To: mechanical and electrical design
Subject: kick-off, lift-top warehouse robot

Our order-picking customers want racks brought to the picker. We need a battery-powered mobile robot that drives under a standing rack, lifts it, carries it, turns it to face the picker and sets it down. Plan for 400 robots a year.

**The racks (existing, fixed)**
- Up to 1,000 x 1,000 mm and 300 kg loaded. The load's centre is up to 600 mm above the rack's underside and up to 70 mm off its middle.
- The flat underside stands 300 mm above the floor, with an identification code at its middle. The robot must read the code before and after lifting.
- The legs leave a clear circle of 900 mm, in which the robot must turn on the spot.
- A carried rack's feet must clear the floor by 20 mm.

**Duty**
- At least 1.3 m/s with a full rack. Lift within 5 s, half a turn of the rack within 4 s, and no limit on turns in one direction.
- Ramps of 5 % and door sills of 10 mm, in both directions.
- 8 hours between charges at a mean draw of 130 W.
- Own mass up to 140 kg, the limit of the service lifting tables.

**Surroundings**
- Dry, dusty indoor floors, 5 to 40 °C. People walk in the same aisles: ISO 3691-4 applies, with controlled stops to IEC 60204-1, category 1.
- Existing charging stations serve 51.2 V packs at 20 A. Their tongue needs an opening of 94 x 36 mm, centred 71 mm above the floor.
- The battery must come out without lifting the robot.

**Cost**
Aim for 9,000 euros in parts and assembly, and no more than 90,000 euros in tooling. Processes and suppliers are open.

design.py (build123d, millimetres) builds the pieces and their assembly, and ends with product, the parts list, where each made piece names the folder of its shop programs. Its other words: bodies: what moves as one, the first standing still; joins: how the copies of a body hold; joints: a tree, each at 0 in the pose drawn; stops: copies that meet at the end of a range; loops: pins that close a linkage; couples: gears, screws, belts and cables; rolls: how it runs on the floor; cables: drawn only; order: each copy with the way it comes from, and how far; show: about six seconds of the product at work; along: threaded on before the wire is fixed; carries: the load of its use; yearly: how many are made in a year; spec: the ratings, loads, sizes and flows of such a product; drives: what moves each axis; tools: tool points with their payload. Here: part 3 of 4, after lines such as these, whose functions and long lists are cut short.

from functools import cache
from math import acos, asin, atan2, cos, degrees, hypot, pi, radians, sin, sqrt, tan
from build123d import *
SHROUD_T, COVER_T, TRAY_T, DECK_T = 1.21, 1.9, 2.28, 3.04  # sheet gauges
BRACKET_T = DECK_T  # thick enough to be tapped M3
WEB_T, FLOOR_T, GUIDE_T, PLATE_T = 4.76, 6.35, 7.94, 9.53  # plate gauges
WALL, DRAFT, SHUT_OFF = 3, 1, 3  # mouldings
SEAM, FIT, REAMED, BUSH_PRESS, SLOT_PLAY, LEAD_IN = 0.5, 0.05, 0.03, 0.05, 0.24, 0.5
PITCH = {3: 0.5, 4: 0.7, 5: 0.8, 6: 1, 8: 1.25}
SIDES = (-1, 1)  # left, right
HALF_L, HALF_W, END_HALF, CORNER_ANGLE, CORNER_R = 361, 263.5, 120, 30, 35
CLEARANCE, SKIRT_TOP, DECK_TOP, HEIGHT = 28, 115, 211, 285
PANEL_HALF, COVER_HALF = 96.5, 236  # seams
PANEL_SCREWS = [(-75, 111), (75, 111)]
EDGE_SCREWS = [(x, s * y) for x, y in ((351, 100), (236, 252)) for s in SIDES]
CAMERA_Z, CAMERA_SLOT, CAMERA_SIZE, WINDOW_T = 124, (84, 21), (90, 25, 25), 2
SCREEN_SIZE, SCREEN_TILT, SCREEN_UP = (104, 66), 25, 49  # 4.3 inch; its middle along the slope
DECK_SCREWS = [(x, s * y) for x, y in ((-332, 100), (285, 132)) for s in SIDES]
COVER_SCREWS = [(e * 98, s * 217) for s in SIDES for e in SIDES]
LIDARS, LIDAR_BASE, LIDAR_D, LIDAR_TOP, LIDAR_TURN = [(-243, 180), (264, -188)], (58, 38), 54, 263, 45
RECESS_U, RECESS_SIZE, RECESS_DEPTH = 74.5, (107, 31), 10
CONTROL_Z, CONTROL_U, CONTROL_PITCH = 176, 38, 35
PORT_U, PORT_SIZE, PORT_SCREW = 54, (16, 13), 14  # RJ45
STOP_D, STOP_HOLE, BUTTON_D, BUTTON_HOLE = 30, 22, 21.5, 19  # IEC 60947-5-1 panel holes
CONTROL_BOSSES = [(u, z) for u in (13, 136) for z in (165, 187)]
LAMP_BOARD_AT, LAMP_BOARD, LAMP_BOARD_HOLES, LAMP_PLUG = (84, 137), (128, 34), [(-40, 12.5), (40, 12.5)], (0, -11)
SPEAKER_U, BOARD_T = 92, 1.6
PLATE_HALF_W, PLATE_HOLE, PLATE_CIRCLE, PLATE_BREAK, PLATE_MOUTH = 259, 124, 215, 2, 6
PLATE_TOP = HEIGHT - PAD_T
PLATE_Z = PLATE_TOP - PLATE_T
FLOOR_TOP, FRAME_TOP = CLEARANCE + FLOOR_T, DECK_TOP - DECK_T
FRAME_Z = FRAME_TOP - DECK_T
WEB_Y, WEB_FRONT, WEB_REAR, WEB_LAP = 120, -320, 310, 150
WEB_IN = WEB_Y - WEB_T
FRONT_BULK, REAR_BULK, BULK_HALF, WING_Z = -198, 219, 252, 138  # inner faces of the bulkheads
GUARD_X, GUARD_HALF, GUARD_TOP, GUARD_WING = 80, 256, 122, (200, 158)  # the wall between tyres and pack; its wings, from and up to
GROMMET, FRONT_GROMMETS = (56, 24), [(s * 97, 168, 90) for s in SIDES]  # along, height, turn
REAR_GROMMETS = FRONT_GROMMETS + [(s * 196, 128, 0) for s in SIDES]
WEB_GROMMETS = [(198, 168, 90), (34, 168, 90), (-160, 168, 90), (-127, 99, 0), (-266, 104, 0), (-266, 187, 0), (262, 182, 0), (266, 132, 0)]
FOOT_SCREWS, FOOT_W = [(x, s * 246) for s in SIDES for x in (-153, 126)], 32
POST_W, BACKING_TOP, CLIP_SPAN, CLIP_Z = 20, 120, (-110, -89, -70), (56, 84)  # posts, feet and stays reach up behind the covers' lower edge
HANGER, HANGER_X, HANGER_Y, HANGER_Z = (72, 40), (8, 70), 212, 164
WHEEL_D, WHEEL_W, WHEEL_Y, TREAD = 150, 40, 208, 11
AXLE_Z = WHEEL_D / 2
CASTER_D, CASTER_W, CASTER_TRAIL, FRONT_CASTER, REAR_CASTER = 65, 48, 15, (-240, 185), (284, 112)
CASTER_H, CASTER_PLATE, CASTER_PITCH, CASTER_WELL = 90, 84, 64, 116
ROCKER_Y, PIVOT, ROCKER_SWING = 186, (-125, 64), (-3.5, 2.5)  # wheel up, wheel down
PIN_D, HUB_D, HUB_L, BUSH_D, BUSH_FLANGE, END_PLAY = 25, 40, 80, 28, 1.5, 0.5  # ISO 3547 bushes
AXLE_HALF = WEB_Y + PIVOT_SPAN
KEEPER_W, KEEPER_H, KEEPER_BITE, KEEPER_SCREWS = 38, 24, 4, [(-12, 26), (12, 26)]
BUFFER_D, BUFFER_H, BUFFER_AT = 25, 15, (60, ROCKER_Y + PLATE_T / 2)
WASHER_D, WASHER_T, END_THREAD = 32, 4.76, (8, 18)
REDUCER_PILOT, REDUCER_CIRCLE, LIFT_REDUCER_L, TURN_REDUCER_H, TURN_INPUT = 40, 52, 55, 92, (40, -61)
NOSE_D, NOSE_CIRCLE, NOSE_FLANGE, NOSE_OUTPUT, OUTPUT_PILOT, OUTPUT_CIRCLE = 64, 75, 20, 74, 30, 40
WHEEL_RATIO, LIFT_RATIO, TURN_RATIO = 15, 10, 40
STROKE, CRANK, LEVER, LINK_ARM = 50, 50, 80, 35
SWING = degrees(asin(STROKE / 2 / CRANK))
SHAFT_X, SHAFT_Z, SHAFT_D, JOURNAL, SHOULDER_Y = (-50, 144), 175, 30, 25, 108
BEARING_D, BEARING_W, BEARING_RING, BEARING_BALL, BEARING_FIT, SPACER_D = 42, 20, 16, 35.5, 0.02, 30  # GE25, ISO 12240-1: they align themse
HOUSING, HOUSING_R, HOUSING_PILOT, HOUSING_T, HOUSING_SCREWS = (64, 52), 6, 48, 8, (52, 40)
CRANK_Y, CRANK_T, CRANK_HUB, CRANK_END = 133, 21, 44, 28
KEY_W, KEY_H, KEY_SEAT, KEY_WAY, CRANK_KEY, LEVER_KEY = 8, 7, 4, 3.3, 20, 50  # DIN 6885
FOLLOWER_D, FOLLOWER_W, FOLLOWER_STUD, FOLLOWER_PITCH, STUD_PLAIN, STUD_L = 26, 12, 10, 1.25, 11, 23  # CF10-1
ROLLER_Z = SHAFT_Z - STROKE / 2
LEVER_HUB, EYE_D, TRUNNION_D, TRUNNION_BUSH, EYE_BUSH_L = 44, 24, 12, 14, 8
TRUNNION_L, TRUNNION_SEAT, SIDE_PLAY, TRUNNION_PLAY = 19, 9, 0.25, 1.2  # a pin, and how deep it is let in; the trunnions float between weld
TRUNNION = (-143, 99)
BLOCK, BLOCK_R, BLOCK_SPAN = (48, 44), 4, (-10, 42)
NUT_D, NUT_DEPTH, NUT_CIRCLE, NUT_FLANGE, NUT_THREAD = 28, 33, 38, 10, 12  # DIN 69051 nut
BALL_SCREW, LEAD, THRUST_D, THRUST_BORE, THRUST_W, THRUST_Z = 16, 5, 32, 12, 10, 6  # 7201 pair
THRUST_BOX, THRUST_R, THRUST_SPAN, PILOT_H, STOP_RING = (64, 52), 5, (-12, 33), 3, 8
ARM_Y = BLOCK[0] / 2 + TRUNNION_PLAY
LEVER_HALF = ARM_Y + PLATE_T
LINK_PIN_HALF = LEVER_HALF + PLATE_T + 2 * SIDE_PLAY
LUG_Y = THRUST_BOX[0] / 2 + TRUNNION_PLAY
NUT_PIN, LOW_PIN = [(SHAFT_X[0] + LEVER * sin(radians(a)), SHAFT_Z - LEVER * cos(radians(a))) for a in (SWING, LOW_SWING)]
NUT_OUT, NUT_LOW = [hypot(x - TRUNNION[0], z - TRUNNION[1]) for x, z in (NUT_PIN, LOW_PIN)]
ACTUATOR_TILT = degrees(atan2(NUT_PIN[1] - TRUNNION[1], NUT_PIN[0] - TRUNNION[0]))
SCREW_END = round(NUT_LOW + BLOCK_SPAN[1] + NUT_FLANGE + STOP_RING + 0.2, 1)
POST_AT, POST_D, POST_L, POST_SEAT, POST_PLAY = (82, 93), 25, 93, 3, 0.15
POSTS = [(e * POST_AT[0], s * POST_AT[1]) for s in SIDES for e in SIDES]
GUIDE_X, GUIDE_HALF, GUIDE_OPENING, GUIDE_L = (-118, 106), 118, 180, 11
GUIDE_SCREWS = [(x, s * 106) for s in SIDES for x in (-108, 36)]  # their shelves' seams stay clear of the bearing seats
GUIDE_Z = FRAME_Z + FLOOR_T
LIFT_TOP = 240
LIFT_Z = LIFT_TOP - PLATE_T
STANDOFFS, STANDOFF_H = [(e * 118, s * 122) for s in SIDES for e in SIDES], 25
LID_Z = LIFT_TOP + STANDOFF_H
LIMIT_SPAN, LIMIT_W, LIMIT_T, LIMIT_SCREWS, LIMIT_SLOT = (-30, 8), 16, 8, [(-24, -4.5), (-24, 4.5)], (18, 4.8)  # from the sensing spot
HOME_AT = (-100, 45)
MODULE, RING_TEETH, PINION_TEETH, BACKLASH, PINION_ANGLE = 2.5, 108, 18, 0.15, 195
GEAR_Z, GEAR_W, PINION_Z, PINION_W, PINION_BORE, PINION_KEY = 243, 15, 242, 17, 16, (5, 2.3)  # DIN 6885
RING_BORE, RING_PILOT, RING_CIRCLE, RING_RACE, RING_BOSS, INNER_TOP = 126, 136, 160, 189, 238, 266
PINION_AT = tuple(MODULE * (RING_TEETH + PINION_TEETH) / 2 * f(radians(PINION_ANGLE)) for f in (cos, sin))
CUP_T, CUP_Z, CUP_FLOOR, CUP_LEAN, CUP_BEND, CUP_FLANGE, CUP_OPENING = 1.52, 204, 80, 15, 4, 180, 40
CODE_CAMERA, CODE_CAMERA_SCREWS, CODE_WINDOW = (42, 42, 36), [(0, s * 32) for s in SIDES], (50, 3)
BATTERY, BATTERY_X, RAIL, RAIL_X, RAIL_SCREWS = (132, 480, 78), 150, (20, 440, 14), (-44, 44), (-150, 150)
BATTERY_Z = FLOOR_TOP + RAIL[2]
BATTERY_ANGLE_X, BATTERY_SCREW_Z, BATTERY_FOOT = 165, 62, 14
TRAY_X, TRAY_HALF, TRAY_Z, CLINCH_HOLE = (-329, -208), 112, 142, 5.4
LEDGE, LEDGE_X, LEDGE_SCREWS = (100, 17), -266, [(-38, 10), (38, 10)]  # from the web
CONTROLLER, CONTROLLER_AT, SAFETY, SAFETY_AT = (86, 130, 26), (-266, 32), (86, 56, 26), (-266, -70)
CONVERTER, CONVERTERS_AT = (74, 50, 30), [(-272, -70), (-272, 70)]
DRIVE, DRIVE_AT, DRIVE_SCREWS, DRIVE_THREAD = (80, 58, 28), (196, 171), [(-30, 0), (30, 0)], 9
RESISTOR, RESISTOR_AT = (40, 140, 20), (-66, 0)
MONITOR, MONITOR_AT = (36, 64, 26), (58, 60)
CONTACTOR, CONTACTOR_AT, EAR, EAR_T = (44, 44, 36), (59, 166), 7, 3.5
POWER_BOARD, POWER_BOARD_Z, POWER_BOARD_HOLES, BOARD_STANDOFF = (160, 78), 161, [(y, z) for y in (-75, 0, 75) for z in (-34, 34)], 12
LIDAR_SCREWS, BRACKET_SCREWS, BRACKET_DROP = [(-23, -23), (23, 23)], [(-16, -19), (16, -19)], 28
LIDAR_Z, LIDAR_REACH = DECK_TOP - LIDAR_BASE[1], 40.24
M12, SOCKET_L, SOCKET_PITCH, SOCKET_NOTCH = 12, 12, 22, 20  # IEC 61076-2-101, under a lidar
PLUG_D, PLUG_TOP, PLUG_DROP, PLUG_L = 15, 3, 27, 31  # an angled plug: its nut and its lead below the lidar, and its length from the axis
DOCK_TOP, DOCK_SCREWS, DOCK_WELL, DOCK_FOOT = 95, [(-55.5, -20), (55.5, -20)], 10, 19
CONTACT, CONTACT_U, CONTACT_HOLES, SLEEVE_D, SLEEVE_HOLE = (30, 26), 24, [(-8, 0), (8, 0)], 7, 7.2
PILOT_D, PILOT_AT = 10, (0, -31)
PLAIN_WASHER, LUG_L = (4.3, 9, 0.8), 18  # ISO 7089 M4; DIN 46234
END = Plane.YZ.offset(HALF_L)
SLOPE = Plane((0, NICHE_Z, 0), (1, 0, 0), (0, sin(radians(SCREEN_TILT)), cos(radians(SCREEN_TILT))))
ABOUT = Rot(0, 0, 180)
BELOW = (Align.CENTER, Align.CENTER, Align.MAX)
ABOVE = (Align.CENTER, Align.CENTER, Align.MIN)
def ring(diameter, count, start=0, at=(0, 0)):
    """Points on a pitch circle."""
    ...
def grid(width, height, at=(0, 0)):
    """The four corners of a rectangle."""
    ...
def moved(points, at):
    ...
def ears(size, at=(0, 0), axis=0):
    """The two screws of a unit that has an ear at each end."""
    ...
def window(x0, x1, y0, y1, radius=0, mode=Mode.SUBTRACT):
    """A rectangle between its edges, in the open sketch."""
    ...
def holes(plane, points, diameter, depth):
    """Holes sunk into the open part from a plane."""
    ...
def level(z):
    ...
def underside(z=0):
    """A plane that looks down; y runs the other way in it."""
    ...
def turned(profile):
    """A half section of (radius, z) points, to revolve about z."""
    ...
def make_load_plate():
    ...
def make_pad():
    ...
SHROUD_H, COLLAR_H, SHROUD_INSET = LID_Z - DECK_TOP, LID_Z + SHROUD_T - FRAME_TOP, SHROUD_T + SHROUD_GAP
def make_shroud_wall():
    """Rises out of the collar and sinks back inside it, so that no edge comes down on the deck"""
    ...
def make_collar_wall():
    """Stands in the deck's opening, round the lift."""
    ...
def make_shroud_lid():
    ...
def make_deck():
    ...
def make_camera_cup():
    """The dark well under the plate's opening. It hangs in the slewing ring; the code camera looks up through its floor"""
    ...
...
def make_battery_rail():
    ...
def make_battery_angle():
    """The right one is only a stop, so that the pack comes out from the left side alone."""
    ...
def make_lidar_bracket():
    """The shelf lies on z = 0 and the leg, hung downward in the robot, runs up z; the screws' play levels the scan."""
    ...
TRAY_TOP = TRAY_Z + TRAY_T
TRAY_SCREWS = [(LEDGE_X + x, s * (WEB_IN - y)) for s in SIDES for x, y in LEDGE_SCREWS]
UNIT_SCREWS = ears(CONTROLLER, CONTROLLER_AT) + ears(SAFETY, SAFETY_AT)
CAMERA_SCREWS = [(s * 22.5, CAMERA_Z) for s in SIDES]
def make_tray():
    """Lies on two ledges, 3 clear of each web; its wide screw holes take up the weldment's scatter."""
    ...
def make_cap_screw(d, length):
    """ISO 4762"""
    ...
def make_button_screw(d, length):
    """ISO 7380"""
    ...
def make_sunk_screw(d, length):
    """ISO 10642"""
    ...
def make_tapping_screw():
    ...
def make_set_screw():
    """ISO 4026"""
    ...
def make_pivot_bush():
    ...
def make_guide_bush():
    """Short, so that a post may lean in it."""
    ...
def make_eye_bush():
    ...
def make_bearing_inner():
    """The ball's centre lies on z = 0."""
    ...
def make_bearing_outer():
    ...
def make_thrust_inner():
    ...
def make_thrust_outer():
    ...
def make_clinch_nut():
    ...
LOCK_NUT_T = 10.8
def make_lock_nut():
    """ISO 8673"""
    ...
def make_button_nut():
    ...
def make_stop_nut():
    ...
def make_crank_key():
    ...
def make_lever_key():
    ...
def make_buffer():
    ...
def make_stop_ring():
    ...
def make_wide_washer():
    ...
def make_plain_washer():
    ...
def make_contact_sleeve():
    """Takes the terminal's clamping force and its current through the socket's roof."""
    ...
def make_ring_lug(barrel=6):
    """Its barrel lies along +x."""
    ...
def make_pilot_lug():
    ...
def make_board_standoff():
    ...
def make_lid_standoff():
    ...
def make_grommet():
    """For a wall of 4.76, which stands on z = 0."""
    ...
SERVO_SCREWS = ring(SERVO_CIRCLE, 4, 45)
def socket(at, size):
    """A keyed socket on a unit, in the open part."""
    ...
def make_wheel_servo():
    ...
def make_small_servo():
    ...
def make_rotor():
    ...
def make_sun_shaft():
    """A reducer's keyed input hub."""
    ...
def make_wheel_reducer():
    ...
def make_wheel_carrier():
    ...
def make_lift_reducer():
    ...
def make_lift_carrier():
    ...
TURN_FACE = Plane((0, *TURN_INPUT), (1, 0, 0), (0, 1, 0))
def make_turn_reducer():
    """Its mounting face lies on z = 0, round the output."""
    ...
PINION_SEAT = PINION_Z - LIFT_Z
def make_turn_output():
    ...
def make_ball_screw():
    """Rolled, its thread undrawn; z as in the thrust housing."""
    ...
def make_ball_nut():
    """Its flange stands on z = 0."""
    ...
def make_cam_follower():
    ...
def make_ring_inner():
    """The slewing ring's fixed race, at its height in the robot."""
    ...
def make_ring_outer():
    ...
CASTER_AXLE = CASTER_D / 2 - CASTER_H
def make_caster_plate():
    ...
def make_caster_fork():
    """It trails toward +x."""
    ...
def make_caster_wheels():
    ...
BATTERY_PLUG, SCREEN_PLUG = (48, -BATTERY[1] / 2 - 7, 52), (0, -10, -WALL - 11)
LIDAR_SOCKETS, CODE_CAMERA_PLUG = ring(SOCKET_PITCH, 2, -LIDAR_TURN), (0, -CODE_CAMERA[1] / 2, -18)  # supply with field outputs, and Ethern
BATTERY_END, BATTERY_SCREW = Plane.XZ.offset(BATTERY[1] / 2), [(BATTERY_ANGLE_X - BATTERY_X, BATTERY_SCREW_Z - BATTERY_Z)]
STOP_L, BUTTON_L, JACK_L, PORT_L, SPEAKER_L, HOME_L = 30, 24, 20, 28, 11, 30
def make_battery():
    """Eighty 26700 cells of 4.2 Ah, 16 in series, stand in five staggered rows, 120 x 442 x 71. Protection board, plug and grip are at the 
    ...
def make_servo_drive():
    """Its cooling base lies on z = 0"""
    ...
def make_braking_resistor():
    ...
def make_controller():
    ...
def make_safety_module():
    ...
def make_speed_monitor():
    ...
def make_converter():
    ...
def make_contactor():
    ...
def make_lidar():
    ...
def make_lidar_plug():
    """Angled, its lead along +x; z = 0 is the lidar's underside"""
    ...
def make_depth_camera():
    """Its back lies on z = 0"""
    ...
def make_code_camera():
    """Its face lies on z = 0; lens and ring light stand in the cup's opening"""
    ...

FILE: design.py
def make_code_window():
    """Seals the cup, and stands above its floor, where dust and drips gather"""
    with BuildPart() as p:
        Cylinder(CODE_WINDOW[0] / 2, CODE_WINDOW[1], align=ABOVE)
    return p.part


def make_screen():
    """The glass lies on z = 0."""
    with BuildPart() as p:
        Box(*SCREEN_SIZE, WALL, align=BELOW)
        with Locations((0, 0, -WALL)):
            Box(SCREEN_SIZE[0] + 12, SCREEN_SIZE[1] + 8, 2, align=BELOW)
            Box(SCREEN_SIZE[0] - 4, SCREEN_SIZE[1] - 10, 11, align=BELOW)
        socket(SCREEN_PLUG, (16, 10, 6))
    return p.part


def make_stop_button():
    """Its bezel stands on z = 0."""
    r = STOP_HOLE / 2
    with BuildPart() as p:
        revolve(turned([(0, -STOP_L), (r - 1, -STOP_L), (r - 1, -12), (r, -12), (r, 0), (r + 2, 0), (r + 2, 6), (r - 1, 6), (r - 1, 10), (STOP_D / 2, 11), (STOP_D / 2, 21), (0, 21)]), Axis.Z)
        fillet(p.edges().filter_by(GeomType.CIRCLE).group_by(Axis.Z)[-1], 4)
    return p.part


def make_push_button():
    r = BUTTON_HOLE / 2
    with BuildPart() as p:
        revolve(turned([(0, -BUTTON_L), (r - 1, -BUTTON_L), (r - 1, -10), (r, -10), (r, 0), (BUTTON_D / 2, 0), (BUTTON_D / 2, 1.5), (r, 3), (r - 2, 3), (r - 2, 2), (r - 2.5, 2), (r - 2.5, 3.5), (0, 3.5)]), Axis.Z)
    return p.part


def make_charge_port():
    r = BUTTON_HOLE / 2
    with BuildPart() as p:
        revolve(turned([(0, -JACK_L), (r - 1, -JACK_L), (r - 1, -10), (r, -10), (r, 0), (BUTTON_D / 2, 0), (BUTTON_D / 2, 3), (r - 2, 3), (r - 2, -8), (0, -8)]), Axis.Z)
    return p.part


def make_service_port():
    """Its flange bears on z = 0 from behind."""
    with BuildPart() as p:
        with BuildSketch(), Locations((0, 1)):
            SlotOverall(2 * PORT_SCREW + 10, 12)
        extrude(amount=-7)
        with Locations((0, 0, BRACKET_T)):
            Box(*PORT_SIZE, PORT_L, align=BELOW)
            Box(12, 9, 14, align=BELOW, mode=Mode.SUBTRACT)
        holes(Plane.XY, moved(PORT_SCREWS, (-PORT_U, -CONTROL_Z)), 3, 7)
    return p.part


def make_speaker():
    with BuildPart() as p:
        with BuildSketch():
            RectangleRounded(50, 28, 5)
        extrude(amount=-SPEAKER_L)
        with BuildSketch():
            SlotOverall(42, 20)
        extrude(amount=-2, mode=Mode.SUBTRACT)
    return p.part


def make_antenna():
    with BuildPart() as p:
        Box(14, 40, 1.5, align=BELOW)
    return p.part


def make_limit_sensor():
    """Looks at the lower end of the rear left guide post, across 1.7 mm; no other metal comes in its range"""
    with BuildPart() as p:
        with BuildSketch():
            window(*LIMIT_SPAN, -LIMIT_W / 2, LIMIT_W / 2, 2, Mode.ADD)
        extrude(amount=LIMIT_T)
        holes(underside(), LIMIT_SCREWS, 4, LIMIT_T - 1)
    return p.part


def make_home_sensor():
    """Its face lies on z = 0"""
    with BuildPart() as p:
        Cylinder(4, HOME_L, align=BELOW)
        with BuildSketch(level(LIFT_Z - GEAR_Z + 1.5)):
            RegularPolygon(6.5, 6, major_radius=False)
        extrude(amount=-4)
    return p.part


# ---- Places. Pairs are listed left, right; fours front left, front right, rear left, rear right

HERE, FLIP, SIDE, ACROSS = Location(), Rot(180, 0, 0), Plane.XZ.location, Plane.YZ.location
BOTH = (HERE, ABOUT)
UP, DOWN, FRONT, BACK, LEFT, RIGHT = (0, 0, 1), (0, 0, -1), (-1, 0, 0), (1, 0, 0), (0, -1, 0), (0, 1, 0)


def lengthwise(s, inner, t):
    """An upright plate along the robot, its inner face that far from the middle."""
    return Pos(0, s * (inner + t / 2) + t / 2, 0) * SIDE


def sideways(s, x, y, z, turn=0):
    """A frame that looks out to one side; its x rises by turn."""
    return Plane((x, s * y, z), (cos(radians(turn)), 0, sin(radians(turn))), (0, s, 0)).location


def on(places, points, z=0):
    """Frames on a face of each place, looking along its z."""
    return [place * Pos(x, y, z) for place in places for x, y in points]


def under(places, points, z=0):
    return [at * FLIP for at in on(places, points, z)]


MIDDLE = [(0, 0)]
WEBS, LUGS = [lengthwise(s, WEB_IN, WEB_T) for s in SIDES], [lengthwise(s, LUG_Y, PLATE_T) for s in SIDES]
BULKHEADS = [Pos(FRONT_BULK - WEB_T, 0, 0) * ACROSS, Pos(REAR_BULK, 0, 0) * ACROSS]
INNER_FACES = [Pos(FRONT_BULK, 0, 0) * ACROSS, Pos(REAR_BULK, 0, 0) * ABOUT * ACROSS]
PANELS = [ABOUT * END.location, END.location]
HANGERS = [Plane((HANGER_X[0] - WEB_T / 2, s * (WEB_IN - HANGER[1] / 2), HANGER_Z), (0, 0, -s), BACK).location for s in SIDES]
HANGERS += [Pos(x - WEB_T / 2, s * HANGER_Y, FRAME_Z - HANGER[1] / 2) * ACROSS for s in SIDES for x in HANGER_X]
GROMMETS = [wall * Pos(x, z) * Rot(0, 0, turn) for wall, row in zip(WEBS + BULKHEADS, (WEB_GROMMETS, WEB_GROMMETS, FRONT_GROMMETS, REAR_GROMMETS)) for x, z, turn in row] + HANGERS

ROCKERS = [lengthwise(s, ROCKER_Y, PLATE_T) for s in SIDES]
HUBS = [sideways(s, PIVOT[0], WEB_Y + END_PLAY + BUSH_FLANGE, PIVOT[1]) for s in SIDES]
AXLES = [SIDE * Pos(*PIVOT) * Rot(0, 0, -90) * Rot(0, turn, 0) for turn in (0, 180)]
KEEPERS = on(AXLES, MIDDLE, WEB_IN - WEB_T)
BUFFER_BRACKETS = [Pos(0, 0, UPPER_BUFFER_Z + FLOOR_T) * FLIP, Pos(0, 0, UPPER_BUFFER_Z)]
SHELVES = [Pos(x, y, FRAME_Z) * (ABOUT if y < 0 else HERE) for x, y in GUIDE_SCREWS]
LEDGES = [Pos(LEDGE_X, s * WEB_IN, TRAY_Z - WEB_T) * turn for s, turn in zip(SIDES, BOTH)]
AXLE_ENDS = [sideways(s, PIVOT[0], AXLE_HALF, PIVOT[1]) for s in SIDES]
WHEEL_DRIVES = [turn * sideways(-1, 0, ROCKER_Y - NOSE_FLANGE, AXLE_Z) for turn in BOTH]
WHEELS = [turn * sideways(-1, 0, WHEEL_Y, AXLE_Z) for turn in BOTH]
CASTER_SPOTS = FRONT_CASTERS + REAR_CASTERS
CASTERS = on([HERE], CASTER_SPOTS, CASTER_H)
SWIVELS = [caster * turn for caster, turn in zip(CASTERS, (ABOUT, ABOUT, HERE, HERE))]

LIFT_SHAFTS = [sideways(-1, x, 0, SHAFT_Z, 180 + SWING) for x in SHAFT_X]
SHAFT_ENDS = [shaft * end for shaft in LIFT_SHAFTS for end in (HERE, FLIP)]
HOUSINGS = [sideways(s, x, WEB_Y, SHAFT_Z) for x in SHAFT_X for s in SIDES]
ARMS = [shaft * Pos(0, 0, z) * Rot(0, 0, 90) for shaft in LIFT_SHAFTS for z in (ARM_Y, -LEVER_HALF)]
LINK_PINS = [(x + LINK_ARM * sin(radians(SWING)), SHAFT_Z - LINK_ARM * cos(radians(SWING))) for x in SHAFT_X]
LINKS = [lengthwise(s, LEVER_HALF + SIDE_PLAY, PLATE_T) * Pos(*LINK_PINS[0]) for s in SIDES]
LINK_ENDS = [sideways(s, x, LINK_PIN_HALF, z) for x, z in LINK_PINS for s in SIDES]
TRUNNION_PINS = [sideways(s, x, width / 2 - TRUNNION_SEAT, z) for (x, z), width in ((TRUNNION, THRUST_BOX[0]), (NUT_PIN, BLOCK[0])) for s in SIDES]
ROLLERS = [(x - CRANK * cos(radians(SWING)), ROLLER_Z) for x in SHAFT_X]
SCREW_WAY = (cos(radians(ACTUATOR_TILT)), 0, sin(radians(ACTUATOR_TILT)))
ACTUATOR = Plane((TRUNNION[0], 0, TRUNNION[1]), (0, 1, 0), SCREW_WAY).location
LIFT_DRIVE = ACTUATOR * Pos(0, 0, THRUST_SPAN[0] - LIFT_REDUCER_L) * Rot(0, 0, 90)
BALL_NUT = ACTUATOR * Pos(0, 0, NUT_OUT + BLOCK_SPAN[1])
END_FACES = AXLE_ENDS + on(SHAFT_ENDS, MIDDLE, CRANK_Y + CRANK_T) + on([ACTUATOR], MIDDLE, SCREW_END)
LIMIT_SENSORS = [sideways(1, x, -WEB_IN, z) for x, z in LIMITS]
PINION = Pos(*PINION_AT) * Rot(0, 0, PINION_ANGLE - 180)
TURN_DRIVE = Pos(*PINION_AT, LIFT_Z) * TURN_FACE.location * FLIP

BATTERY_ANGLES = [Pos(BATTERY_ANGLE_X, s * BATTERY[1] / 2, FLOOR_TOP) * turn for s, turn in zip(SIDES, (ABOUT, HERE))]
DRIVES = [face * Pos(e * s * DRIVE_AT[0], DRIVE_AT[1]) for face, e in zip(INNER_FACES, (1, -1)) for s in SIDES]
CONTACTORS = on(INNER_FACES[1:], [(-s * CONTACTOR_AT[0], CONTACTOR_AT[1]) for s in SIDES])
POWER = BULKHEADS[1] * Pos(0, POWER_BOARD_Z, BOARD_STANDOFF)

CAMERA = PANELS[0] * Pos(0, CAMERA_Z, -HALF_L - TRAY_X[0])
BRACKETS = [Plane((x, y, LIDAR_Z), (0, e, 0), (0, 0, -1)).location for x, (_, y), e in zip((FRONT_BULK - WEB_T, REAR_BULK + WEB_T), LIDARS, SIDES)]
SCANNERS = [Pos(*at, LIDAR_Z) * turn * Rot(0, 0, LIDAR_TURN) for at, turn in zip(LIDARS, (ABOUT, HERE))]
LIDAR_PLUGS = [scanner * Pos(at) * Rot(0, 0, 90 - LIDAR_TURN) for scanner in SCANNERS for at in LIDAR_SOCKETS]  # their leads point inward
DOCK = END.location * Pos(0, 0, -WALL)
SCREEN = END.location * SLOPE.location * Pos(0, SCREEN_UP)
LAMP_BOARDS = [corner * Pos(hand * LAMP_BOARD_AT[0], LAMP_BOARD_AT[1], -RECESS_DEPTH - BOARD_T) for corner, hand in zip(CORNERS, HANDS)]
STOP_BUTTONS = on(CORNERS[:2], CONTROLS[2:], -RECESS_DEPTH)
PUSH_BUTTONS = on(CORNERS[1:2], CONTROLS[:2], -RECESS_DEPTH) + on(CORNERS[2:3], [(-CONTROL_U, CONTROL_Z)], -RECESS_DEPTH)
CHARGE_PORT = CORNERS[3] * Pos(-CONTROL_U, CONTROL_Z, -RECESS_DEPTH)
SERVICE_PORT, SPEAKER = CORNERS[0] * Pos(PORT_U, CONTROL_Z, CONTROL_BACK), CORNERS[2] * Pos(-SPEAKER_U, CONTROL_Z, CONTROL_BACK)
HOME_SENSOR, CONVERTERS = Pos(*HOME_AT, GEAR_Z - 1.5), on([HERE], CONVERTERS_AT, FLOOR_TOP)
ANTENNAS = [turn * sideways(1, COVER_HALF + 11, HALF_W - WALL, CONTROL_Z - 10, 180) for turn in (ABOUT, HERE)]
COVER_ANGLES = [turn * Pos(x, COVER_T - HALF_W, FRAME_Z) * Rot(0, 180, 0) for turn in BOTH for x, _ in COVER_SCREWS[:2]]
SKIRT_FEET = [Pos(x, s * (HALF_W - COVER_T), FLOOR_TOP) * turn for s, turn in zip(SIDES, BOTH) for x, _ in FOOT_SCREWS[:2]]
SKIRT_CLIPS = [turn * Plane((e * (HALF_L - COVER_T), 0, sum(CLIP_Z) / 2), RIGHT, (0, 0, e)).location for turn in BOTH for e in SIDES]
BRACKET_SEATS = [bracket * SIDE * Pos(y, -z, -BRACKET_T) * FLIP for bracket in BRACKETS for y, z in BRACKET_SCREWS]
TERMINALS = on([HERE], [(HALF_L - WALL + back, y) for y, back in (*CONTACT_SCREWS, PILOT_AT)], DOCK_TOP)
RING_LUGS = [terminal * Rot(0, 0, s * 90) for terminal, s in zip(TERMINALS[::3], SIDES)]
PILOT_LUG = TERMINALS[-1] * ABOUT

if __name__ == "__main__":
    cap, button, sunk = make_cap_screw, make_button_screw, make_sunk_screw

    def at(places, piece):
        return [place * piece for place in places]

    assembly = Compound(children=[
        Pos(0, 0, CLEARANCE) * make_floor(),  # Floor-1
        *at(WEBS, make_web()),  # Web
        BULKHEADS[0] * make_front_bulkhead(),  # Front bulkhead-1
        BULKHEADS[1] * make_rear_bulkhead(),  # Rear bulkhead-1
        Pos(GUARD_X, 0, 0) * ACROSS * make_battery_guard(),  # Battery guard-1
        *at(LUGS, make_trunnion_lug()),  # Trunnion lug
        Pos(0, 0, CASTER_H) * make_caster_bridge(),  # Caster bridge-1
        *at(BUFFER_BRACKETS, make_buffer_bracket()),  # Buffer bracket
        *at(on(PANELS, [(y, 0) for y, _ in PANEL_SCREWS], -WALL - PLATE_T), make_panel_post()),  # Panel post
        *at(HANGERS, make_cable_hanger()),  # Cable hanger
        *at(SHELVES, make_guide_shelf()),  # Guide shelf
        *at(LEDGES, make_tray_ledge()),  # Tray ledge
        Pos(0, 0, FRAME_Z) * make_top_frame(),  # Top frame-1
        *at(GROMMETS, make_grommet()),  # Grommet
        *at(under([HERE], BUFFERS, UPPER_BUFFER_Z) + on([HERE], BUFFERS, FLOOR_TOP), make_buffer()),  # Buffer

        *at(AXLES, make_rocker_axle()),  # Rocker axle
        *at(KEEPERS, make_keeper()),  # Keeper
        *at(on(KEEPERS, KEEPER_SCREWS, 2 * WEB_T), button(4, 10)),  # Keeper screw
        *at(ROCKERS, make_rocker_plate()),  # Rocker plate
        *at(HUBS, make_pivot_hub()),  # Pivot hub
        *at([hub * end for hub in HUBS for end in (FLIP, Pos(0, 0, HUB_L))], make_pivot_bush()),  # Pivot bush
        *at(CASTERS[:2], make_caster_pad()),  # Caster pad
        *at(END_FACES, make_end_washer()),  # End washer
        *at(on(END_FACES, MIDDLE, WASHER_T), cap(8, 20)),  # End screw
        *at(CASTERS, make_caster_plate()),  # Caster plate
        *at(SWIVELS, make_caster_fork()),  # Caster fork
        *at([swivel * Pos(CASTER_TRAIL, 0, CASTER_AXLE) * SIDE for swivel in SWIVELS], make_caster_wheels()),  # Caster wheel
        *at(under(CASTERS, CASTER_SCREWS, -6), cap(8, 16)),  # Caster screw
        *at(WHEEL_DRIVES, make_wheel_servo()),  # Wheel servo
        *at(WHEEL_DRIVES, make_rotor()),  # Wheel rotor
        *at(WHEEL_DRIVES, make_wheel_reducer()),  # Wheel reducer
        *at(WHEEL_DRIVES, make_sun_shaft()),  # Wheel sun shaft
        *at(WHEEL_DRIVES, make_wheel_carrier()),  # Wheel planet carrier
        *at(on(WHEEL_DRIVES, ring(NOSE_CIRCLE, 6), NOSE_FLANGE + PLATE_T), cap(5, 16)),  # Reducer screw
        *at(under([*WHEEL_DRIVES, LIFT_DRIVE, TURN_DRIVE], SERVO_SCREWS, -8), cap(5, 16)),  # Servo screw
        *at(WHEELS, make_wheel_hub()),  # Wheel hub
        *at(WHEELS, make_tyre()),  # Tyre
        *at(on(WHEELS, ring(OUTPUT_CIRCLE, 6), WHEEL_W), cap(5, 16)),  # Wheel screw

        *at(LIFT_SHAFTS, make_lift_shaft()),  # Lift shaft
        *at(on(LIFT_SHAFTS, [(SHAFT_D / 2 - KEY_SEAT, 0)]), make_lever_key()),  # Lever key
        *at(LIFT_SHAFTS, make_lever_hub()),  # Lever hub
        *at([shaft * SIDE * Pos(0, 0, SHAFT_D / 2 + 8) for shaft in LIFT_SHAFTS], make_set_screw()),  # Set screw
        *at(ARMS[:2], make_drive_arm()),  # Drive arm
        *at(ARMS[2:], make_idler_arm()),  # Idler arm
        *at(LINKS, make_tie_link()),  # Tie link
        *at(on(LINKS, LINK_EYES) + on(ARMS[:2], [(LEVER, 0)]) + on(LUGS, [TRUNNION]), make_eye_bush()),  # Eye bush
        *at(on([SIDE], LINK_PINS), make_link_pin()),  # Link pin
        *at(LINK_ENDS, make_wide_washer()),  # Link washer
        *at(on(LINK_ENDS, MIDDLE, 2), button(5, 12)),  # Link screw
        *at(HOUSINGS, make_bearing_housing()),  # Bearing housing
        *at(on(HOUSINGS, grid(*HOUSING_SCREWS), HOUSING_T), button(4, 12)),  # Housing screw
        *at(on(SHAFT_ENDS, MIDDLE, BEARING_Y), make_bearing_inner()),  # Shaft bearing inner
        *at(on(SHAFT_ENDS, MIDDLE, BEARING_Y), make_bearing_outer()),  # Shaft bearing outer
        *at(on(SHAFT_ENDS, MIDDLE, SHOULDER_Y + BEARING_W), make_crank_spacer()),  # Crank spacer
        *at(on(SHAFT_ENDS, [(JOURNAL / 2 - KEY_SEAT, 0)], CRANK_KEY_Z), make_crank_key()),  # Crank key
        *at(on(SHAFT_ENDS, MIDDLE, CRANK_Y), make_crank()),  # Crank
        *at(on(SHAFT_ENDS, [(CRANK, 0)], CRANK_Y + CRANK_T), make_cam_follower()),  # Cam follower
        ACTUATOR * make_thrust_housing(),  # Thrust housing-1
        ACTUATOR * Pos(0, 0, THRUST_Z) * make_thrust_inner(),  # Thrust bearing inner-1
        ACTUATOR * Pos(0, 0, THRUST_Z) * make_thrust_outer(),  # Thrust bearing outer-1
        ACTUATOR * Pos(0, 0, THRUST_Z - LOCK_NUT_T) * make_lock_nut(),  # Lock nut-1
        ACTUATOR * make_thrust_spacer(),  # Thrust spacer-1
        ACTUATOR * make_ball_screw(),  # Ball screw-1
        BALL_NUT * make_ball_nut(),  # Ball nut-1
        ACTUATOR * Pos(0, 0, NUT_OUT) * make_nut_block(),  # Nut block-1
        *at(on([BALL_NUT], NUT_SCREWS, NUT_FLANGE), cap(5, 20)),  # Nut screw
        *at([ACTUATOR * Pos(0, 0, z) for z in (THRUST_SPAN[1], SCREW_END - STOP_RING)], make_stop_ring()),  # Stop ring
        LIFT_DRIVE * make_lift_reducer(),  # Lift reducer-1
        LIFT_DRIVE * make_sun_shaft(),  # Lift sun shaft-1
        LIFT_DRIVE * Rot(0, 0, -90) * make_lift_carrier(),  # Lift planet carrier-1
        *at(on([ACTUATOR], REDUCER_SCREWS, THRUST_SPAN[1] - COUNTERBORE[1]), cap(5, 45)),  # Thrust housing screw
        LIFT_DRIVE * make_small_servo(),  # Lift servo-1
        LIFT_DRIVE * make_rotor(),  # Lift rotor-1
        *at(TRUNNION_PINS, make_trunnion_pin()),  # Trunnion pin
        *at(on(TRUNNION_PINS, MIDDLE, TRUNNION_L), cap(4, 25)),  # Trunnion screw
        Pos(0, 0, GUIDE_Z) * make_guide_plate(),  # Guide plate-1
        *at(on([HERE], POSTS, GUIDE_Z + GUIDE_T), make_guide_bush()),  # Guide bush
        *at(on([HERE], GUIDE_SCREWS, GUIDE_Z + GUIDE_T), button(6, 16)),  # Guide plate screw
        *at(LIMIT_SENSORS, make_limit_sensor()),  # Limit sensor
        *at(under(LIMIT_SENSORS, LIMIT_SCREWS, -WEB_T), button(4, 10)),  # Limit sensor screw

        Pos(0, 0, LIFT_Z) * make_lift_frame(),  # Lift frame-1
        *at([place * SIDE for place in on([HERE], FORKS, LIFT_Z)], make_fork()),  # Lift fork
        *at(on([HERE], FORK_SCREWS, LIFT_TOP), cap(6, 20)),  # Fork screw
        *at(on([HERE], POSTS, LIFT_Z + POST_SEAT), make_guide_post()),  # Guide post
        *at(on([HERE], POSTS, LIFT_TOP), sunk(8, 20)),  # Post screw
        Pos(*PINION_AT, LIFT_Z) * make_turn_reducer(),  # Turn reducer-1
        TURN_DRIVE * make_sun_shaft(),  # Turn sun shaft-1
        PINION * Pos(0, 0, LIFT_Z) * make_turn_output(),  # Turn output shaft-1
        *at(on([HERE], PINION_SCREWS, LIFT_TOP), sunk(5, 16)),  # Turn reducer screw
        TURN_DRIVE * make_small_servo(),  # Turn servo-1
        TURN_DRIVE * make_rotor(),  # Turn rotor-1
        PINION * Pos(0, 0, PINION_Z) * make_pinion(),  # Pinion-1
        PINION * Pos(0, 0, PINION_Z + PINION_W) * make_wide_washer(),  # Pinion washer-1
        PINION * Pos(0, 0, PINION_Z + PINION_W + 2) * button(5, 12),  # Pinion screw-1
        HERE * make_ring_inner(),  # Slewing ring inner-1
        HERE * make_ring_outer(),  # Slewing ring gear-1
        *at(under([HERE], RING_SCREWS, LIFT_Z), cap(8, 25)),  # Ring screw
        HOME_SENSOR * make_home_sensor(),  # Home sensor-1
        Pos(0, 0, CUP_Z) * make_camera_cup(),  # Camera cup-1
        Pos(0, 0, CUP_Z + CUP_T) * make_code_window(),  # Code window-1
        Pos(0, 0, CUP_Z) * make_code_camera(),  # Code camera-1
        *at(on([HERE], CODE_CAMERA_SCREWS, CUP_Z + CUP_T), button(3, 6)),  # Code camera screw
        *at(on([HERE], ring(RING_CIRCLE, 4), INNER_TOP + CUP_T), button(4, 8)),  # Camera cup screw
        *at(on([HERE], STANDOFFS, LIFT_TOP), make_lid_standoff()),  # Shroud standoff
        Pos(0, 0, LID_Z) * make_shroud_lid(),  # Shroud lid-1
        *at([Pos(0, 0, LID_Z - SHROUD_H / 2) * turn for turn in (FLIP, HERE)], make_shroud_wall()),  # Shroud wall
        *at(on([HERE], STANDOFFS, LID_Z + SHROUD_T), button(4, 8)),  # Shroud screw
        Pos(0, 0, PLATE_Z) * make_load_plate(),  # Load plate-1
        *at(on([HERE], ring(PLATE_CIRCLE, 8), PLATE_TOP), sunk(8, 25)),  # Plate screw
        *at(on(BOTH, MIDDLE, PLATE_TOP), make_pad()),  # Pad

        *at(on([HERE], [(BATTERY_X + x, 0) for x in RAIL_X], FLOOR_TOP), make_battery_rail()),  # Battery rail
        *at(on([HERE], RAIL_HOLES, BATTERY_Z), sunk(5, 20)),  # Rail screw
        Pos(BATTERY_X, 0, BATTERY_Z) * make_battery(),  # Battery-1
        *at(BATTERY_ANGLES, make_battery_angle()),  # Battery angle
        *at(on([HERE], BATTERY_FEET, FLOOR_TOP + BRACKET_T), cap(5, 8)),  # Battery angle screw
        sideways(-1, BATTERY_ANGLE_X, BATTERY[1] / 2 + BRACKET_T, BATTERY_SCREW_Z) * cap(5, 10),  # Battery screw-1
        *at(DRIVES, make_servo_drive()),  # Servo drive
        *at(under(DRIVES, DRIVE_SCREWS, -WEB_T), sunk(4, 12)),  # Servo drive screw
        Pos(*RESISTOR_AT, FLOOR_TOP) * make_braking_resistor(),  # Braking resistor-1
        *at(on([HERE], RESISTOR_SCREWS, FLOOR_TOP + EAR_T), cap(4, 8)),  # Resistor screw
        Pos(*MONITOR_AT, FLOOR_TOP) * make_speed_monitor(),  # Speed monitor-1
        *at(on([HERE], MONITOR_SCREWS, FLOOR_TOP + EAR_T), cap(4, 8)),  # Monitor screw
        *at(CONTACTORS, make_contactor()),  # Contactor
        *at(on(CONTACTORS, ears(CONTACTOR, axis=1), EAR_T), cap(4, 8)),  # Contactor screw
        *at(on(BULKHEADS[1:], BOARD_POSTS), make_board_standoff()),  # Board standoff
        POWER * make_power_board(),  # Power board-1
        *at(on([POWER], POWER_BOARD_HOLES, BOARD_T), button(3, 6)),  # Power board screw
        CONVERTERS[0] * make_converter(),  # Converter 24 V-1
        CONVERTERS[1] * make_converter(),  # Converter 12 V-1
        *at(on([HERE], CONVERTER_SCREWS, FLOOR_TOP + EAR_T), cap(4, 8)),  # Converter screw
        HERE * make_tray(),  # Tray-1
        *at(on([HERE], TRAY_SCREWS, TRAY_TOP + PLAIN_WASHER[2]), cap(4, 8)),  # Tray screw
        *at(under([HERE], UNIT_SCREWS, TRAY_Z), make_clinch_nut()),  # Clinch nut
        Pos(*CONTROLLER_AT, TRAY_TOP) * make_controller(),  # Controller-1
        Pos(*SAFETY_AT, TRAY_TOP) * make_safety_module(),  # Safety module-1
        *at(on([HERE], UNIT_SCREWS, TRAY_TOP + EAR_T), cap(4, 8)),  # Controller screw
        CAMERA * make_depth_camera(),  # Depth camera-1
        *at(under([CAMERA], [(y, 0) for y, _ in CAMERA_SCREWS], -TRAY_T), cap(3, 6)),  # Depth camera screw
        *at(BRACKETS, make_lidar_bracket()),  # Lidar bracket
        *at(BRACKET_SEATS + TERMINALS[1:3] + on([HERE], TRAY_SCREWS, TRAY_TOP), make_plain_washer()),  # Washer
        *at(on(BRACKET_SEATS, MIDDLE, PLAIN_WASHER[2]), button(4, 8)),  # Lidar bracket screw
        *at(SCANNERS, make_lidar()),  # Lidar
        *at(on(SCANNERS, LIDAR_SCREWS, LIDAR_BASE[1] - 3), cap(3, 40)),  # Lidar screw
        *at(LIDAR_PLUGS, make_lidar_plug()),  # Lidar plug
        DOCK * make_dock_socket(),  # Dock socket-1
        *at(on([HERE], DOCK_FEET, FLOOR_TOP + DOCK_FOOT), cap(5, 25)),  # Dock socket screw
        *at([Pos(DOCK_FEET[0][0], s * CONTACT_U, CONTACT_ROOF - FLOOR_T) * Rot(0, 0, 90) for s in SIDES], make_dock_contact()),  # Dock contact
        TERMINALS[-1] * Pos(0, 0, CONTACT_ROOF - FLOOR_T - DOCK_TOP) * make_pilot_contact(),  # Pilot contact-1
        *at(on(TERMINALS, MIDDLE, CONTACT_ROOF - DOCK_TOP), make_contact_sleeve()),  # Contact sleeve
        *at(RING_LUGS, make_ring_lug()),  # Ring lug
        PILOT_LUG * make_pilot_lug(),  # Pilot lug-1
        *at(on(TERMINALS, MIDDLE, PLAIN_WASHER[2]), cap(4, 12)),  # Dock terminal screw

        *at((ABOUT, HERE), make_touch_edge()),  # Touch edge
        *at(under([HERE], EDGE_HOLES[::-1], CLEARANCE), sunk(4, 12)),  # Touch edge screw
        HERE * make_left_skirt(),  # Left skirt-1
        HERE * make_right_skirt(),  # Right skirt-1
        *at(SKIRT_FEET, make_skirt_foot()),  # Skirt foot
        *at(STAYS, make_corner_stay()),  # Corner stay
        *at(SKIRT_CLIPS, make_skirt_clip()),  # Skirt clip
        *at(on(SKIRT_FEET + STAYS, [(0, SKIRT_FOOT_HOLE)], BRACKET_T), cap(5, 8)),  # Skirt screw
        *at(CORNERS[:2], make_corner_shell()),  # Corner shell
        *at(CORNERS[2:], make_mirror_corner_shell()),  # Mirror corner shell
        *at(CORNERS[:2], make_lens()),  # Lamp lens
        *at(CORNERS[2:], make_mirror_lens()),  # Mirror lamp lens
        *at(LAMP_BOARDS, make_lamp_board()),  # Lamp board
        *at(under(LAMP_BOARDS, LAMP_BOARD_HOLES), make_tapping_screw()),  # Lamp board screw
        CORNERS[0] * make_port_plate(),  # Port plate-1
        CORNERS[1] * make_button_plate(),  # Button plate-1
        CORNERS[2] * make_speaker_plate(),  # Speaker plate-1
        CORNERS[3] * make_charge_plate(),  # Charge plate-1
        *at([corner * Pos(hand * u, z, CONTROL_BACK) * FLIP for corner, hand in zip(CORNERS, HANDS) for u, z in CONTROL_BOSSES], make_tapping_screw()),  # Control plate screw
        *at(on([HERE], CORNER_SCREWS, FRAME_TOP), sunk(3, 6)),  # Corner screw
        *at(STOP_BUTTONS, make_stop_button()),  # Emergency stop button
        *at(on(STOP_BUTTONS, MIDDLE, -BRACKET_T - 4), make_stop_nut()),  # Stop button nut
        *at(PUSH_BUTTONS, make_push_button()),  # Push button
        CHARGE_PORT * make_charge_port(),  # Charging jack-1
        *at(on([*PUSH_BUTTONS, CHARGE_PORT], MIDDLE, -BRACKET_T - 3), make_button_nut()),  # Panel nut
        SERVICE_PORT * make_service_port(),  # Service port-1
        *at(on(CORNERS[:1], PORT_SCREWS, -RECESS_DEPTH), button(3, 8)),  # Service port screw
        SPEAKER * make_speaker(),  # Speaker-1
        *at(ANTENNAS, make_antenna()),  # Antenna
        PANELS[0] * make_front_panel(),  # Front panel-1
        PANELS[0] * Pos(0, CAMERA_Z, -WALL - WINDOW_T) * make_camera_window(),  # Camera window-1
        PANELS[1] * make_rear_panel(),  # Rear panel-1
        SCREEN * make_screen(),  # Screen-1

        *at(on(PANELS, PANEL_SCREWS), button(4, 8)),  # Panel screw
        *at(on(BOTH, [(0, -HALF_W)], DECK_TOP), make_side_cover()),  # Side cover
        *at(COVER_ANGLES, make_cover_angle()),  # Cover angle
        Pos(0, 0, FRAME_TOP) * make_deck(),  # Deck-1
        *at([Pos(0, 0, FRAME_TOP + COLLAR_H / 2) * turn for turn in (FLIP, HERE)], make_collar_wall()),  # Collar wall
        *at(on([HERE], DECK_SCREWS, DECK_TOP), sunk(3, 6)),  # Deck screw
        *at(on([HERE], COVER_SCREWS, DECK_TOP), sunk(3, 10)),  # Side cover screw
    ])


# ---- Product

def n(name, first=1, last=None):
    """Copies of a piece, by their numbers."""
    return [f"{name}-{k}" for k in range(first, (last or first) + 1)]


def nth(name, k, each):
    """The k-th set of so many copies, counted from 0."""
    return n(name, k * each + 1, (k + 1) * each)


def made(material, finish, *names):
    return {name: {"folder": name.lower().replace(" ", "_"), "material": material, "finish": finish} for name in names}


def standard(designation, *names, **more):
    return {name: {"bought": designation, **more} for name in names}


def thread_locked(designation, *names, **more):
    """Screws that go in with medium thread lock, which is kept away from the mouldings."""
    return standard(designation, *names, lock="thread lock", **more)


def bought(what, finish, material, grams, threads=()):
    return {"bought": what, "finish": finish, "material": material, "grams": grams, **({"threads": threads} if threads else {})}


def thread(points, d, z0, z1, male=False, pitch=None):
    return [{"male": male, "d": d, "pitch": pitch or PITCH[d], "from": [x, y, z0], "to": [x, y, z1]} for x, y in points]


def thread_on(plane, points, d, depth):
    return [{"male": False, "d": d, "pitch": PITCH[d], "from": list(plane.from_local_coords((x, y, 0))), "to": list(plane.from_local_coords((x, y, -depth)))} for x, y in points]


def joined(how, ones, others):
    """Joins pair by pair; a single copy on one side meets all on the other."""
    count = max(len(ones), len(others))
    return [[ones[k * len(ones) // count], others[k * len(others) // count], how] for k in range(count)]


def hinge(name, on, at, axis, span=None, **more):
    return {"name": name, "type": "hinge", "on": on, "moves": name, "at": list(at), "axis": list(axis), **({"range": span} if span else {}), **more}


def put(copies, way=None, travel=None, *then):
    """A step of the order; further moves, as (way, travel), lead on outward."""
    if then:
        return {"put": copies, "path": [[v * far for v in to] for to, far in ((way, travel), *then)]}
    return {"put": copies, **({"from": list(way), "travel": travel} if way else {})}


def group(name, *steps):
    return {"group": name, "steps": list(steps)}


def against(way):
    return tuple(-v for v in way)


def aside(point):
    return (point[0], 0, point[1])


STEEL, ALLOY, SHEET = "mild steel S235", "aluminium 6061-T6", "steel DC01"
WHITE, GREY, BLACK = "#f2f2f2", "#8c8f93", "#1c1d1f"
SERVO_400 = "servo motor 48 V 400 W 1.27 N m 3000 rpm, 60 mm frame, with 17-bit absolute encoder, sin/cos safety encoder and 1.3 N m brake"
SERVO_200 = "servo motor 48 V 200 W 0.64 N m 3000 rpm, 60 mm frame, with 17-bit absolute encoder and 0.7 N m brake"
WHEEL_GEARS = f"planetary wheel reducer {WHEEL_RATIO}:1, flange output on its own sealed bearing pair, 3 kN radial"
LIFT_GEARS = f"planetary reducer {LIFT_RATIO}:1, 60 mm frame, hollow output"
TURN_GEARS = f"right-angle planetary reducer {TURN_RATIO}:1, 60 mm frame, 40 N m, keyed {PINION_BORE} mm output on its own bearings, 1.6 kN radial"
SCREW_SET = f"ball screw {BALL_SCREW} x {LEAD} with flanged nut and wipers, ends machined"
SLEWING = f"four-point ball slewing ring bearing, sealed, {RING_TEETH} hardened teeth of module {MODULE}"
CASTER = f"twin-wheel swivel caster {CASTER_D} mm, antistatic polyurethane, 250 kg"  # under 10 Mohm: through their screws in bare threads, the casters lead the body's charge to the floor
SPHERICAL = "spherical plain bearing GE25 ISO 12240-1, PTFE-lined, 25 x 42 x 20"
THRUST = "matched pair of angular-contact bearings 7201"
INPUT_THREADS = thread(SERVO_SCREWS, 5, 0, 12)

PIECES = {
    **made(STEEL, f"{BLACK} paint", "Floor", "Web", "Front bulkhead", "Rear bulkhead", "Battery guard", "Trunnion lug", "Caster bridge", "Buffer bracket", "Panel post", "Cable hanger", "Guide shelf",
           "Tray ledge", "Top frame", "Rocker plate", "Pivot hub", "Caster pad"),
    **made(STEEL, "zinc steel", "Keeper", "End washer", "Lever hub", "Drive arm", "Idler arm", "Tie link", "Crank spacer", "Thrust spacer", "Guide plate", "Lift frame"),
    **made(STEEL, "blackened steel", "Wheel hub"),
    **made("hardened shaft steel", "steel", "Rocker axle", "Trunnion pin", "Guide post"),
    **made("alloy steel 42CrMo4", "blackened steel", "Lift shaft", "Link pin"),
    **made("steel C45", "blackened steel", "Crank", "Nut block", "Lift fork"),
    **made("case-hardening steel 16MnCr5", "blackened steel", "Pinion"),
    **made(ALLOY, "aluminium", "Bearing housing", "Thrust housing", "Load plate"),
    **made("aluminium 5052-H32", f"{BLACK} paint", "Deck", "Collar wall", "Camera cup"),
    **made(SHEET, f"{BLACK} paint", "Shroud lid", "Shroud wall", "Lidar bracket"),
    **made(SHEET, f"{GREY} paint", "Left skirt", "Right skirt", "Skirt foot", "Skirt clip"),
    **made(SHEET, f"{WHITE} paint", "Side cover", "Cover angle", "Port plate", "Button plate", "Speaker plate", "Charge plate"),
    **made(SHEET, "zinc steel", "Battery angle", "Corner stay", "Tray"),
    **made("PC-ABS V0", f"{WHITE} plastic", "Corner shell", "Mirror corner shell", "Front panel", "Rear panel"),
    **made("PC", "#35dcec plastic", "Lamp lens", "Mirror lamp lens"),
    **made("acrylic", "#0c0c0e plastic", "Camera window"),
    **made("acetal (POM)", "#55575a plastic", "Battery rail", "Dock socket"),
    **made("copper", "copper", "Dock contact", "Pilot contact"),
    **made("rubber NBR", "#97989a rubber", "Pad"),
    **made("rubber NBR", "#a5622c rubber", "Tyre"),
    **made("FR4", "green plastic", "Power board", "Lamp board"),
    **thread_locked("ISO4762 M3x6", "Depth camera screw"),
    **thread_locked("ISO4762 M3x40", "Lidar screw", finish="zinc steel"),
    **thread_locked("ISO4762 M4x8", "Contactor screw", "Converter screw", "Resistor screw", "Monitor screw", "Controller screw", "Tray screw"),
    **thread_locked("ISO4762 M4x12", "Dock terminal screw", finish="zinc steel"),
    **thread_locked("ISO4762 M4x25", "Trunnion screw"),
    **thread_locked("ISO4762 M5x8", "Battery angle screw", "Skirt screw"),
    **thread_locked("ISO4762 M5x10", "Battery screw"),
    **thread_locked("ISO4762 M5x16", "Reducer screw", "Servo screw", "Wheel screw"),
    **thread_locked("ISO4762 M5x20", "Nut screw"),
    **thread_locked("ISO4762 M5x45", "Thrust housing screw"),
    **thread_locked("ISO4762 M5x25", "Dock socket screw"),
    **thread_locked("ISO4762 M6x20", "Fork screw"),
    **thread_locked("ISO4762 M8x16", "Caster screw"),
    **thread_locked("ISO4762 M8x20", "End screw"),
    **thread_locked("ISO4762 M8x25", "Ring screw"),
    **thread_locked("ISO7380 M3x6", "Code camera screw", "Power board screw"),
    **standard("ISO7380 M3x8", "Service port screw"),
    **thread_locked("ISO7380 M4x8", "Camera cup screw", "Shroud screw", "Lidar bracket screw"),
    **thread_locked("ISO7380 M4x10", "Keeper screw", "Limit sensor screw"),
    **standard("ISO7380 M4x8", "Panel screw", finish="zinc steel"),
    **thread_locked("ISO7380 M4x12", "Housing screw"),
    **thread_locked("ISO7380 M5x12", "Pinion screw", "Link screw"),
    **thread_locked("ISO7380 M6x16", "Guide plate screw"),
    **standard("ISO10642 M3x6", "Corner screw"),
    **thread_locked("ISO10642 M3x6", "Deck screw"),
    **thread_locked("ISO10642 M3x10", "Side cover screw"),
    **thread_locked("ISO10642 M4x12", "Touch edge screw", "Servo drive screw"),
    **thread_locked("ISO10642 M5x16", "Turn reducer screw"),
    **thread_locked("ISO10642 M5x20", "Rail screw"),
    **thread_locked("ISO10642 M8x20", "Post screw"),
    **thread_locked("ISO10642 M8x25", "Plate screw", finish="zinc steel"),
    **thread_locked("ISO4026 M6x8", "Set screw"),
    **thread_locked("ISO4032 M12x1", "Lock nut"),  # with this fine thread it is sold as ISO 8673
    **standard("ISO7089 M4", "Washer"),
    **standard("TAPPING 2.9x9.5", "Lamp board screw", "Control plate screw"),
    **standard("STANDOFF M3x12", "Board standoff"),
    **standard("CLINCH M4", "Clinch nut"),
    "Shaft bearing inner": bought(SPHERICAL, "steel", "steel", 60),
    "Shaft bearing outer": bought(SPHERICAL, "steel", "steel", 55),
    "Grommet": bought(f"oblong rubber grommet {GROMMET[0]} x {GROMMET[1]}", "black rubber", "rubber", 3),
    "Buffer": bought(f"rubber buffer {BUFFER_D} x {BUFFER_H} with M6 x 6 stud", "black rubber", "rubber", 17, thread(MIDDLE, 6, 0, -6, True)),
    "Pivot bush": bought("flanged PTFE-lined bush ISO 3547 25 x 28 x 21.5", "bronze", "steel", 24),
    "Eye bush": bought(f"PTFE-lined bush ISO 3547 {TRUNNION_D} x {TRUNNION_BUSH} x {EYE_BUSH_L}", "bronze", "steel", 2),
    "Lever key": bought(f"parallel key DIN 6885 A 8 x 7 x {LEVER_KEY}", "steel", "steel", 21),
    "Crank key": bought(f"parallel key DIN 6885 AB 8 x 7 x {CRANK_KEY}", "steel", "steel", 7),
    "Cam follower": bought("needle cam follower CF10-1, 26 mm roller, with thread lock", "steel", "steel", 60, thread(MIDDLE, FOLLOWER_STUD, -STUD_PLAIN, -STUD_L, True, FOLLOWER_PITCH)),
    "Guide bush": bought(f"flanged self-lubricating polymer bush ISO 3547 25 x 28 x {GUIDE_L}", "#55575a plastic", "plastic", 3),
    "Stop ring": bought(f"polyurethane bumper ring 29 x 16.5 x {STOP_RING}, 90 Shore A", "#a5622c rubber", "rubber", 4),
    "Contact sleeve": bought("brass spacer 4.3 x 7 x 5", "brass", "brass", 1),
    "Ring lug": bought("crimp ring terminal DIN 46234 4-6", "copper", "copper", 2),
    "Pilot lug": bought("crimp ring terminal DIN 46234 4-1", "copper", "copper", 1),
    **dict.fromkeys(("Pinion washer", "Link washer"), bought("mudguard washer 5.5 x 20 x 2", "zinc steel", "steel", 4)),
    "Shroud standoff": bought(f"hexagon standoff M4 x {STANDOFF_H}, male-female", "zinc steel", "steel", 10, thread(MIDDLE, 4, 0, -8, True) + thread(MIDDLE, 4, STANDOFF_H, STANDOFF_H - 10)),
    "Thrust bearing inner": bought(THRUST, "steel", "steel", 24),
    "Thrust bearing outer": bought(THRUST, "steel", "steel", 50),
    "Caster plate": bought(CASTER, "blackened steel", "steel", 420),
    "Caster fork": bought(CASTER, "blackened steel", "steel", 380),
    "Caster wheel": bought(CASTER, "#2b2b2d plastic", "polyurethane", 300),
    "Wheel servo": bought(SERVO_400, "black paint", "aluminium", 1500),
    "Wheel rotor": bought(SERVO_400, "steel", "steel", 300),
    **dict.fromkeys(("Lift servo", "Turn servo"), bought(SERVO_200, "black paint", "aluminium", 1100)),
    **dict.fromkeys(("Lift rotor", "Turn rotor"), bought(SERVO_200, "steel", "steel", 280)),
    "Wheel reducer": bought(WHEEL_GEARS, "steel", "steel", 900, INPUT_THREADS + thread(ring(NOSE_CIRCLE, 6), 5, NOSE_FLANGE, NOSE_FLANGE - 8)),
    "Wheel sun shaft": bought(WHEEL_GEARS, "steel", "steel", 70),
    "Wheel planet carrier": bought(WHEEL_GEARS, "steel", "steel", 600, thread(ring(OUTPUT_CIRCLE, 6), 5, NOSE_OUTPUT, NOSE_OUTPUT - 11)),
    "Lift reducer": bought(LIFT_GEARS, "steel", "steel", 750, INPUT_THREADS + thread(REDUCER_SCREWS, 5, LIFT_REDUCER_L, LIFT_REDUCER_L - 11)),
    "Lift sun shaft": bought(LIFT_GEARS, "steel", "steel", 70),
    "Lift planet carrier": bought(LIFT_GEARS, "steel", "steel", 160),
    "Turn reducer": bought(TURN_GEARS, "steel", "steel", 1600, thread_on(TURN_FACE, SERVO_SCREWS, 5, 12) + thread(REDUCER_SCREWS, 5, 0, -11)),
    "Turn sun shaft": bought(TURN_GEARS, "steel", "steel", 70),
    "Turn output shaft": bought(TURN_GEARS, "steel", "steel", 130, thread_on(level(PINION_SEAT + PINION_W - SEAM), MIDDLE, 5, 13)),
    "Ball screw": bought(SCREW_SET, "steel", "steel", 300, thread(MIDDLE, THRUST_BORE, THRUST_SPAN[0] + PILOT_H + 3, THRUST_Z, True, 1) + thread(MIDDLE, END_THREAD[0], SCREW_END, SCREW_END - END_THREAD[1])),
    "Ball nut": bought(SCREW_SET, "steel", "steel", 200),
    "Slewing ring inner": bought(SLEWING, "steel", "steel", 3100, thread(RING_SCREWS, 8, LIFT_TOP, LIFT_TOP + 19) + thread(ring(RING_CIRCLE, 4), 4, INNER_TOP, INNER_TOP - 10)),
    "Slewing ring gear": bought(SLEWING, "steel", "steel", 5100, thread(ring(PLATE_CIRCLE, 8), 8, PLATE_Z, PLATE_Z - 19)),
    "Battery": bought("LiFePO4 battery pack 51.2 V 21 Ah with protection board (BMS), thermistor and on/off input", "#2f3d52 paint", "steel", 12000, thread_on(BATTERY_END, BATTERY_SCREW, 5, 10)),
    "Servo drive": bought("servo driver 24-70 V, 15 A, 36 A peak, CANopen, brake output, braking chopper with its own terminals, safe torque off", "black paint", "aluminium", 250, thread(DRIVE_SCREWS, 4, 0, DRIVE_THREAD)),
    "Braking resistor": bought("aluminium-housed braking resistor 4.7 ohm 100 W, 1 kW for 5 s, with a thermal switch that opens at 120 C", "aluminium", "aluminium", 220),
    "Contactor": bought("DC contactor 60 V 50 A, 48 V coil, with mirror contact", "black plastic", "plastic", 150),
    "Converter 24 V": bought("DC-DC converter 36-75 V to 24 V 5 A", "aluminium", "aluminium", 220),
    "Converter 12 V": bought("DC-DC converter 36-75 V to 12 V 5 A", "aluminium", "aluminium", 220),
    "Controller": bought("navigation controller 12 V 25 W, fanless, with inertial sensor, Ethernet, USB, CAN and Wi-Fi", "#3a3d42 paint", "aluminium", 550),
    "Safety module": bought("two-channel safety controller 24 V 3 W, with delayed outputs for stop category 1", "#e3b505 plastic", "plastic", 180),
    "Speed monitor": bought("two-channel safe speed and standstill monitor 24 V 3 W, for two sin/cos encoders, with four contact inputs", "#e3b505 plastic", "plastic", 120),
    "Depth camera": bought("3D depth camera, USB 5 V 2 W", "#101012 plastic", "aluminium", 75, thread([(y, 0) for y, _ in CAMERA_SCREWS], 3, 0, 6)),
    "Code camera": bought("code-reading camera with LED ring light, sharp from 70 to 150 mm, USB 5 V 3 W", "black paint", "aluminium", 120, thread(CODE_CAMERA_SCREWS, 3, 0, -6)),
    "Code window": bought(f"toughened glass disc {CODE_WINDOW[0]} x {CODE_WINDOW[1]}, anti-reflection coated", "clear", "glass", 15),
    "Lidar": bought("2D lidar scanner 270 degrees, 24 V 4 W, Ethernet, with field outputs", "#141416 plastic", "plastic", 250, thread(LIDAR_SOCKETS, M12, 0, -SOCKET_L, True, 1)),
    "Lidar plug": bought("angled M12 plug, moulded on its lead", "black plastic", "plastic", 14, thread(MIDDLE, M12, -PLUG_TOP, -SOCKET_L - 1, False, 1)),
    "Screen": bought("4.3 inch touch display 12 V 2 W", "#101418 plastic", "glass", 110),
    "Speaker": bought("speaker 8 ohm 3 W", "black plastic", "plastic", 20),
    "Antenna": bought("adhesive Wi-Fi antenna 5 GHz", "black plastic", "plastic", 2),
    "Touch edge": bought("safety touch edge on its rail, 8.2 kohm, formed to the body", "#4a4b4d rubber", "aluminium", 380, thread(EDGE_SCREWS, 4, FLOOR_TOP, FLOOR_TOP + 5)),
    "Limit sensor": bought("inductive limit switch 24 V, flat, flush, 4 mm range", "#e3b505 plastic", "plastic", 15, thread(LIMIT_SCREWS, 4, 0, LIMIT_T - 1)),
    "Home sensor": bought("inductive home switch 24 V, M8 x 1", "steel", "steel", 15, thread(MIDDLE, 8, 0, LIFT_Z - GEAR_Z + 1.5, True, 1)),
    "Emergency stop button": bought("emergency stop button 22 mm, two break contacts, 24 V 2 A", "#d21f1f plastic", "plastic", 35, thread(MIDDLE, STOP_HOLE, 0, -12, True, 1)),
    "Stop button nut": bought("panel nut M22 x 1", "black plastic", "plastic", 2, thread(MIDDLE, STOP_HOLE, 0, 4, False, 1)),
    "Push button": bought("lit push button 19 mm, 24 V 2 A", "#7fd7e8 plastic", "steel", 18, thread(MIDDLE, BUTTON_HOLE, 0, -10, True, 1)),
    "Charging jack": bought("panel charging jack 19 mm, 60 V 20 A, with a pilot contact that mates last", "black plastic", "plastic", 16, thread(MIDDLE, BUTTON_HOLE, 0, -10, True, 1)),
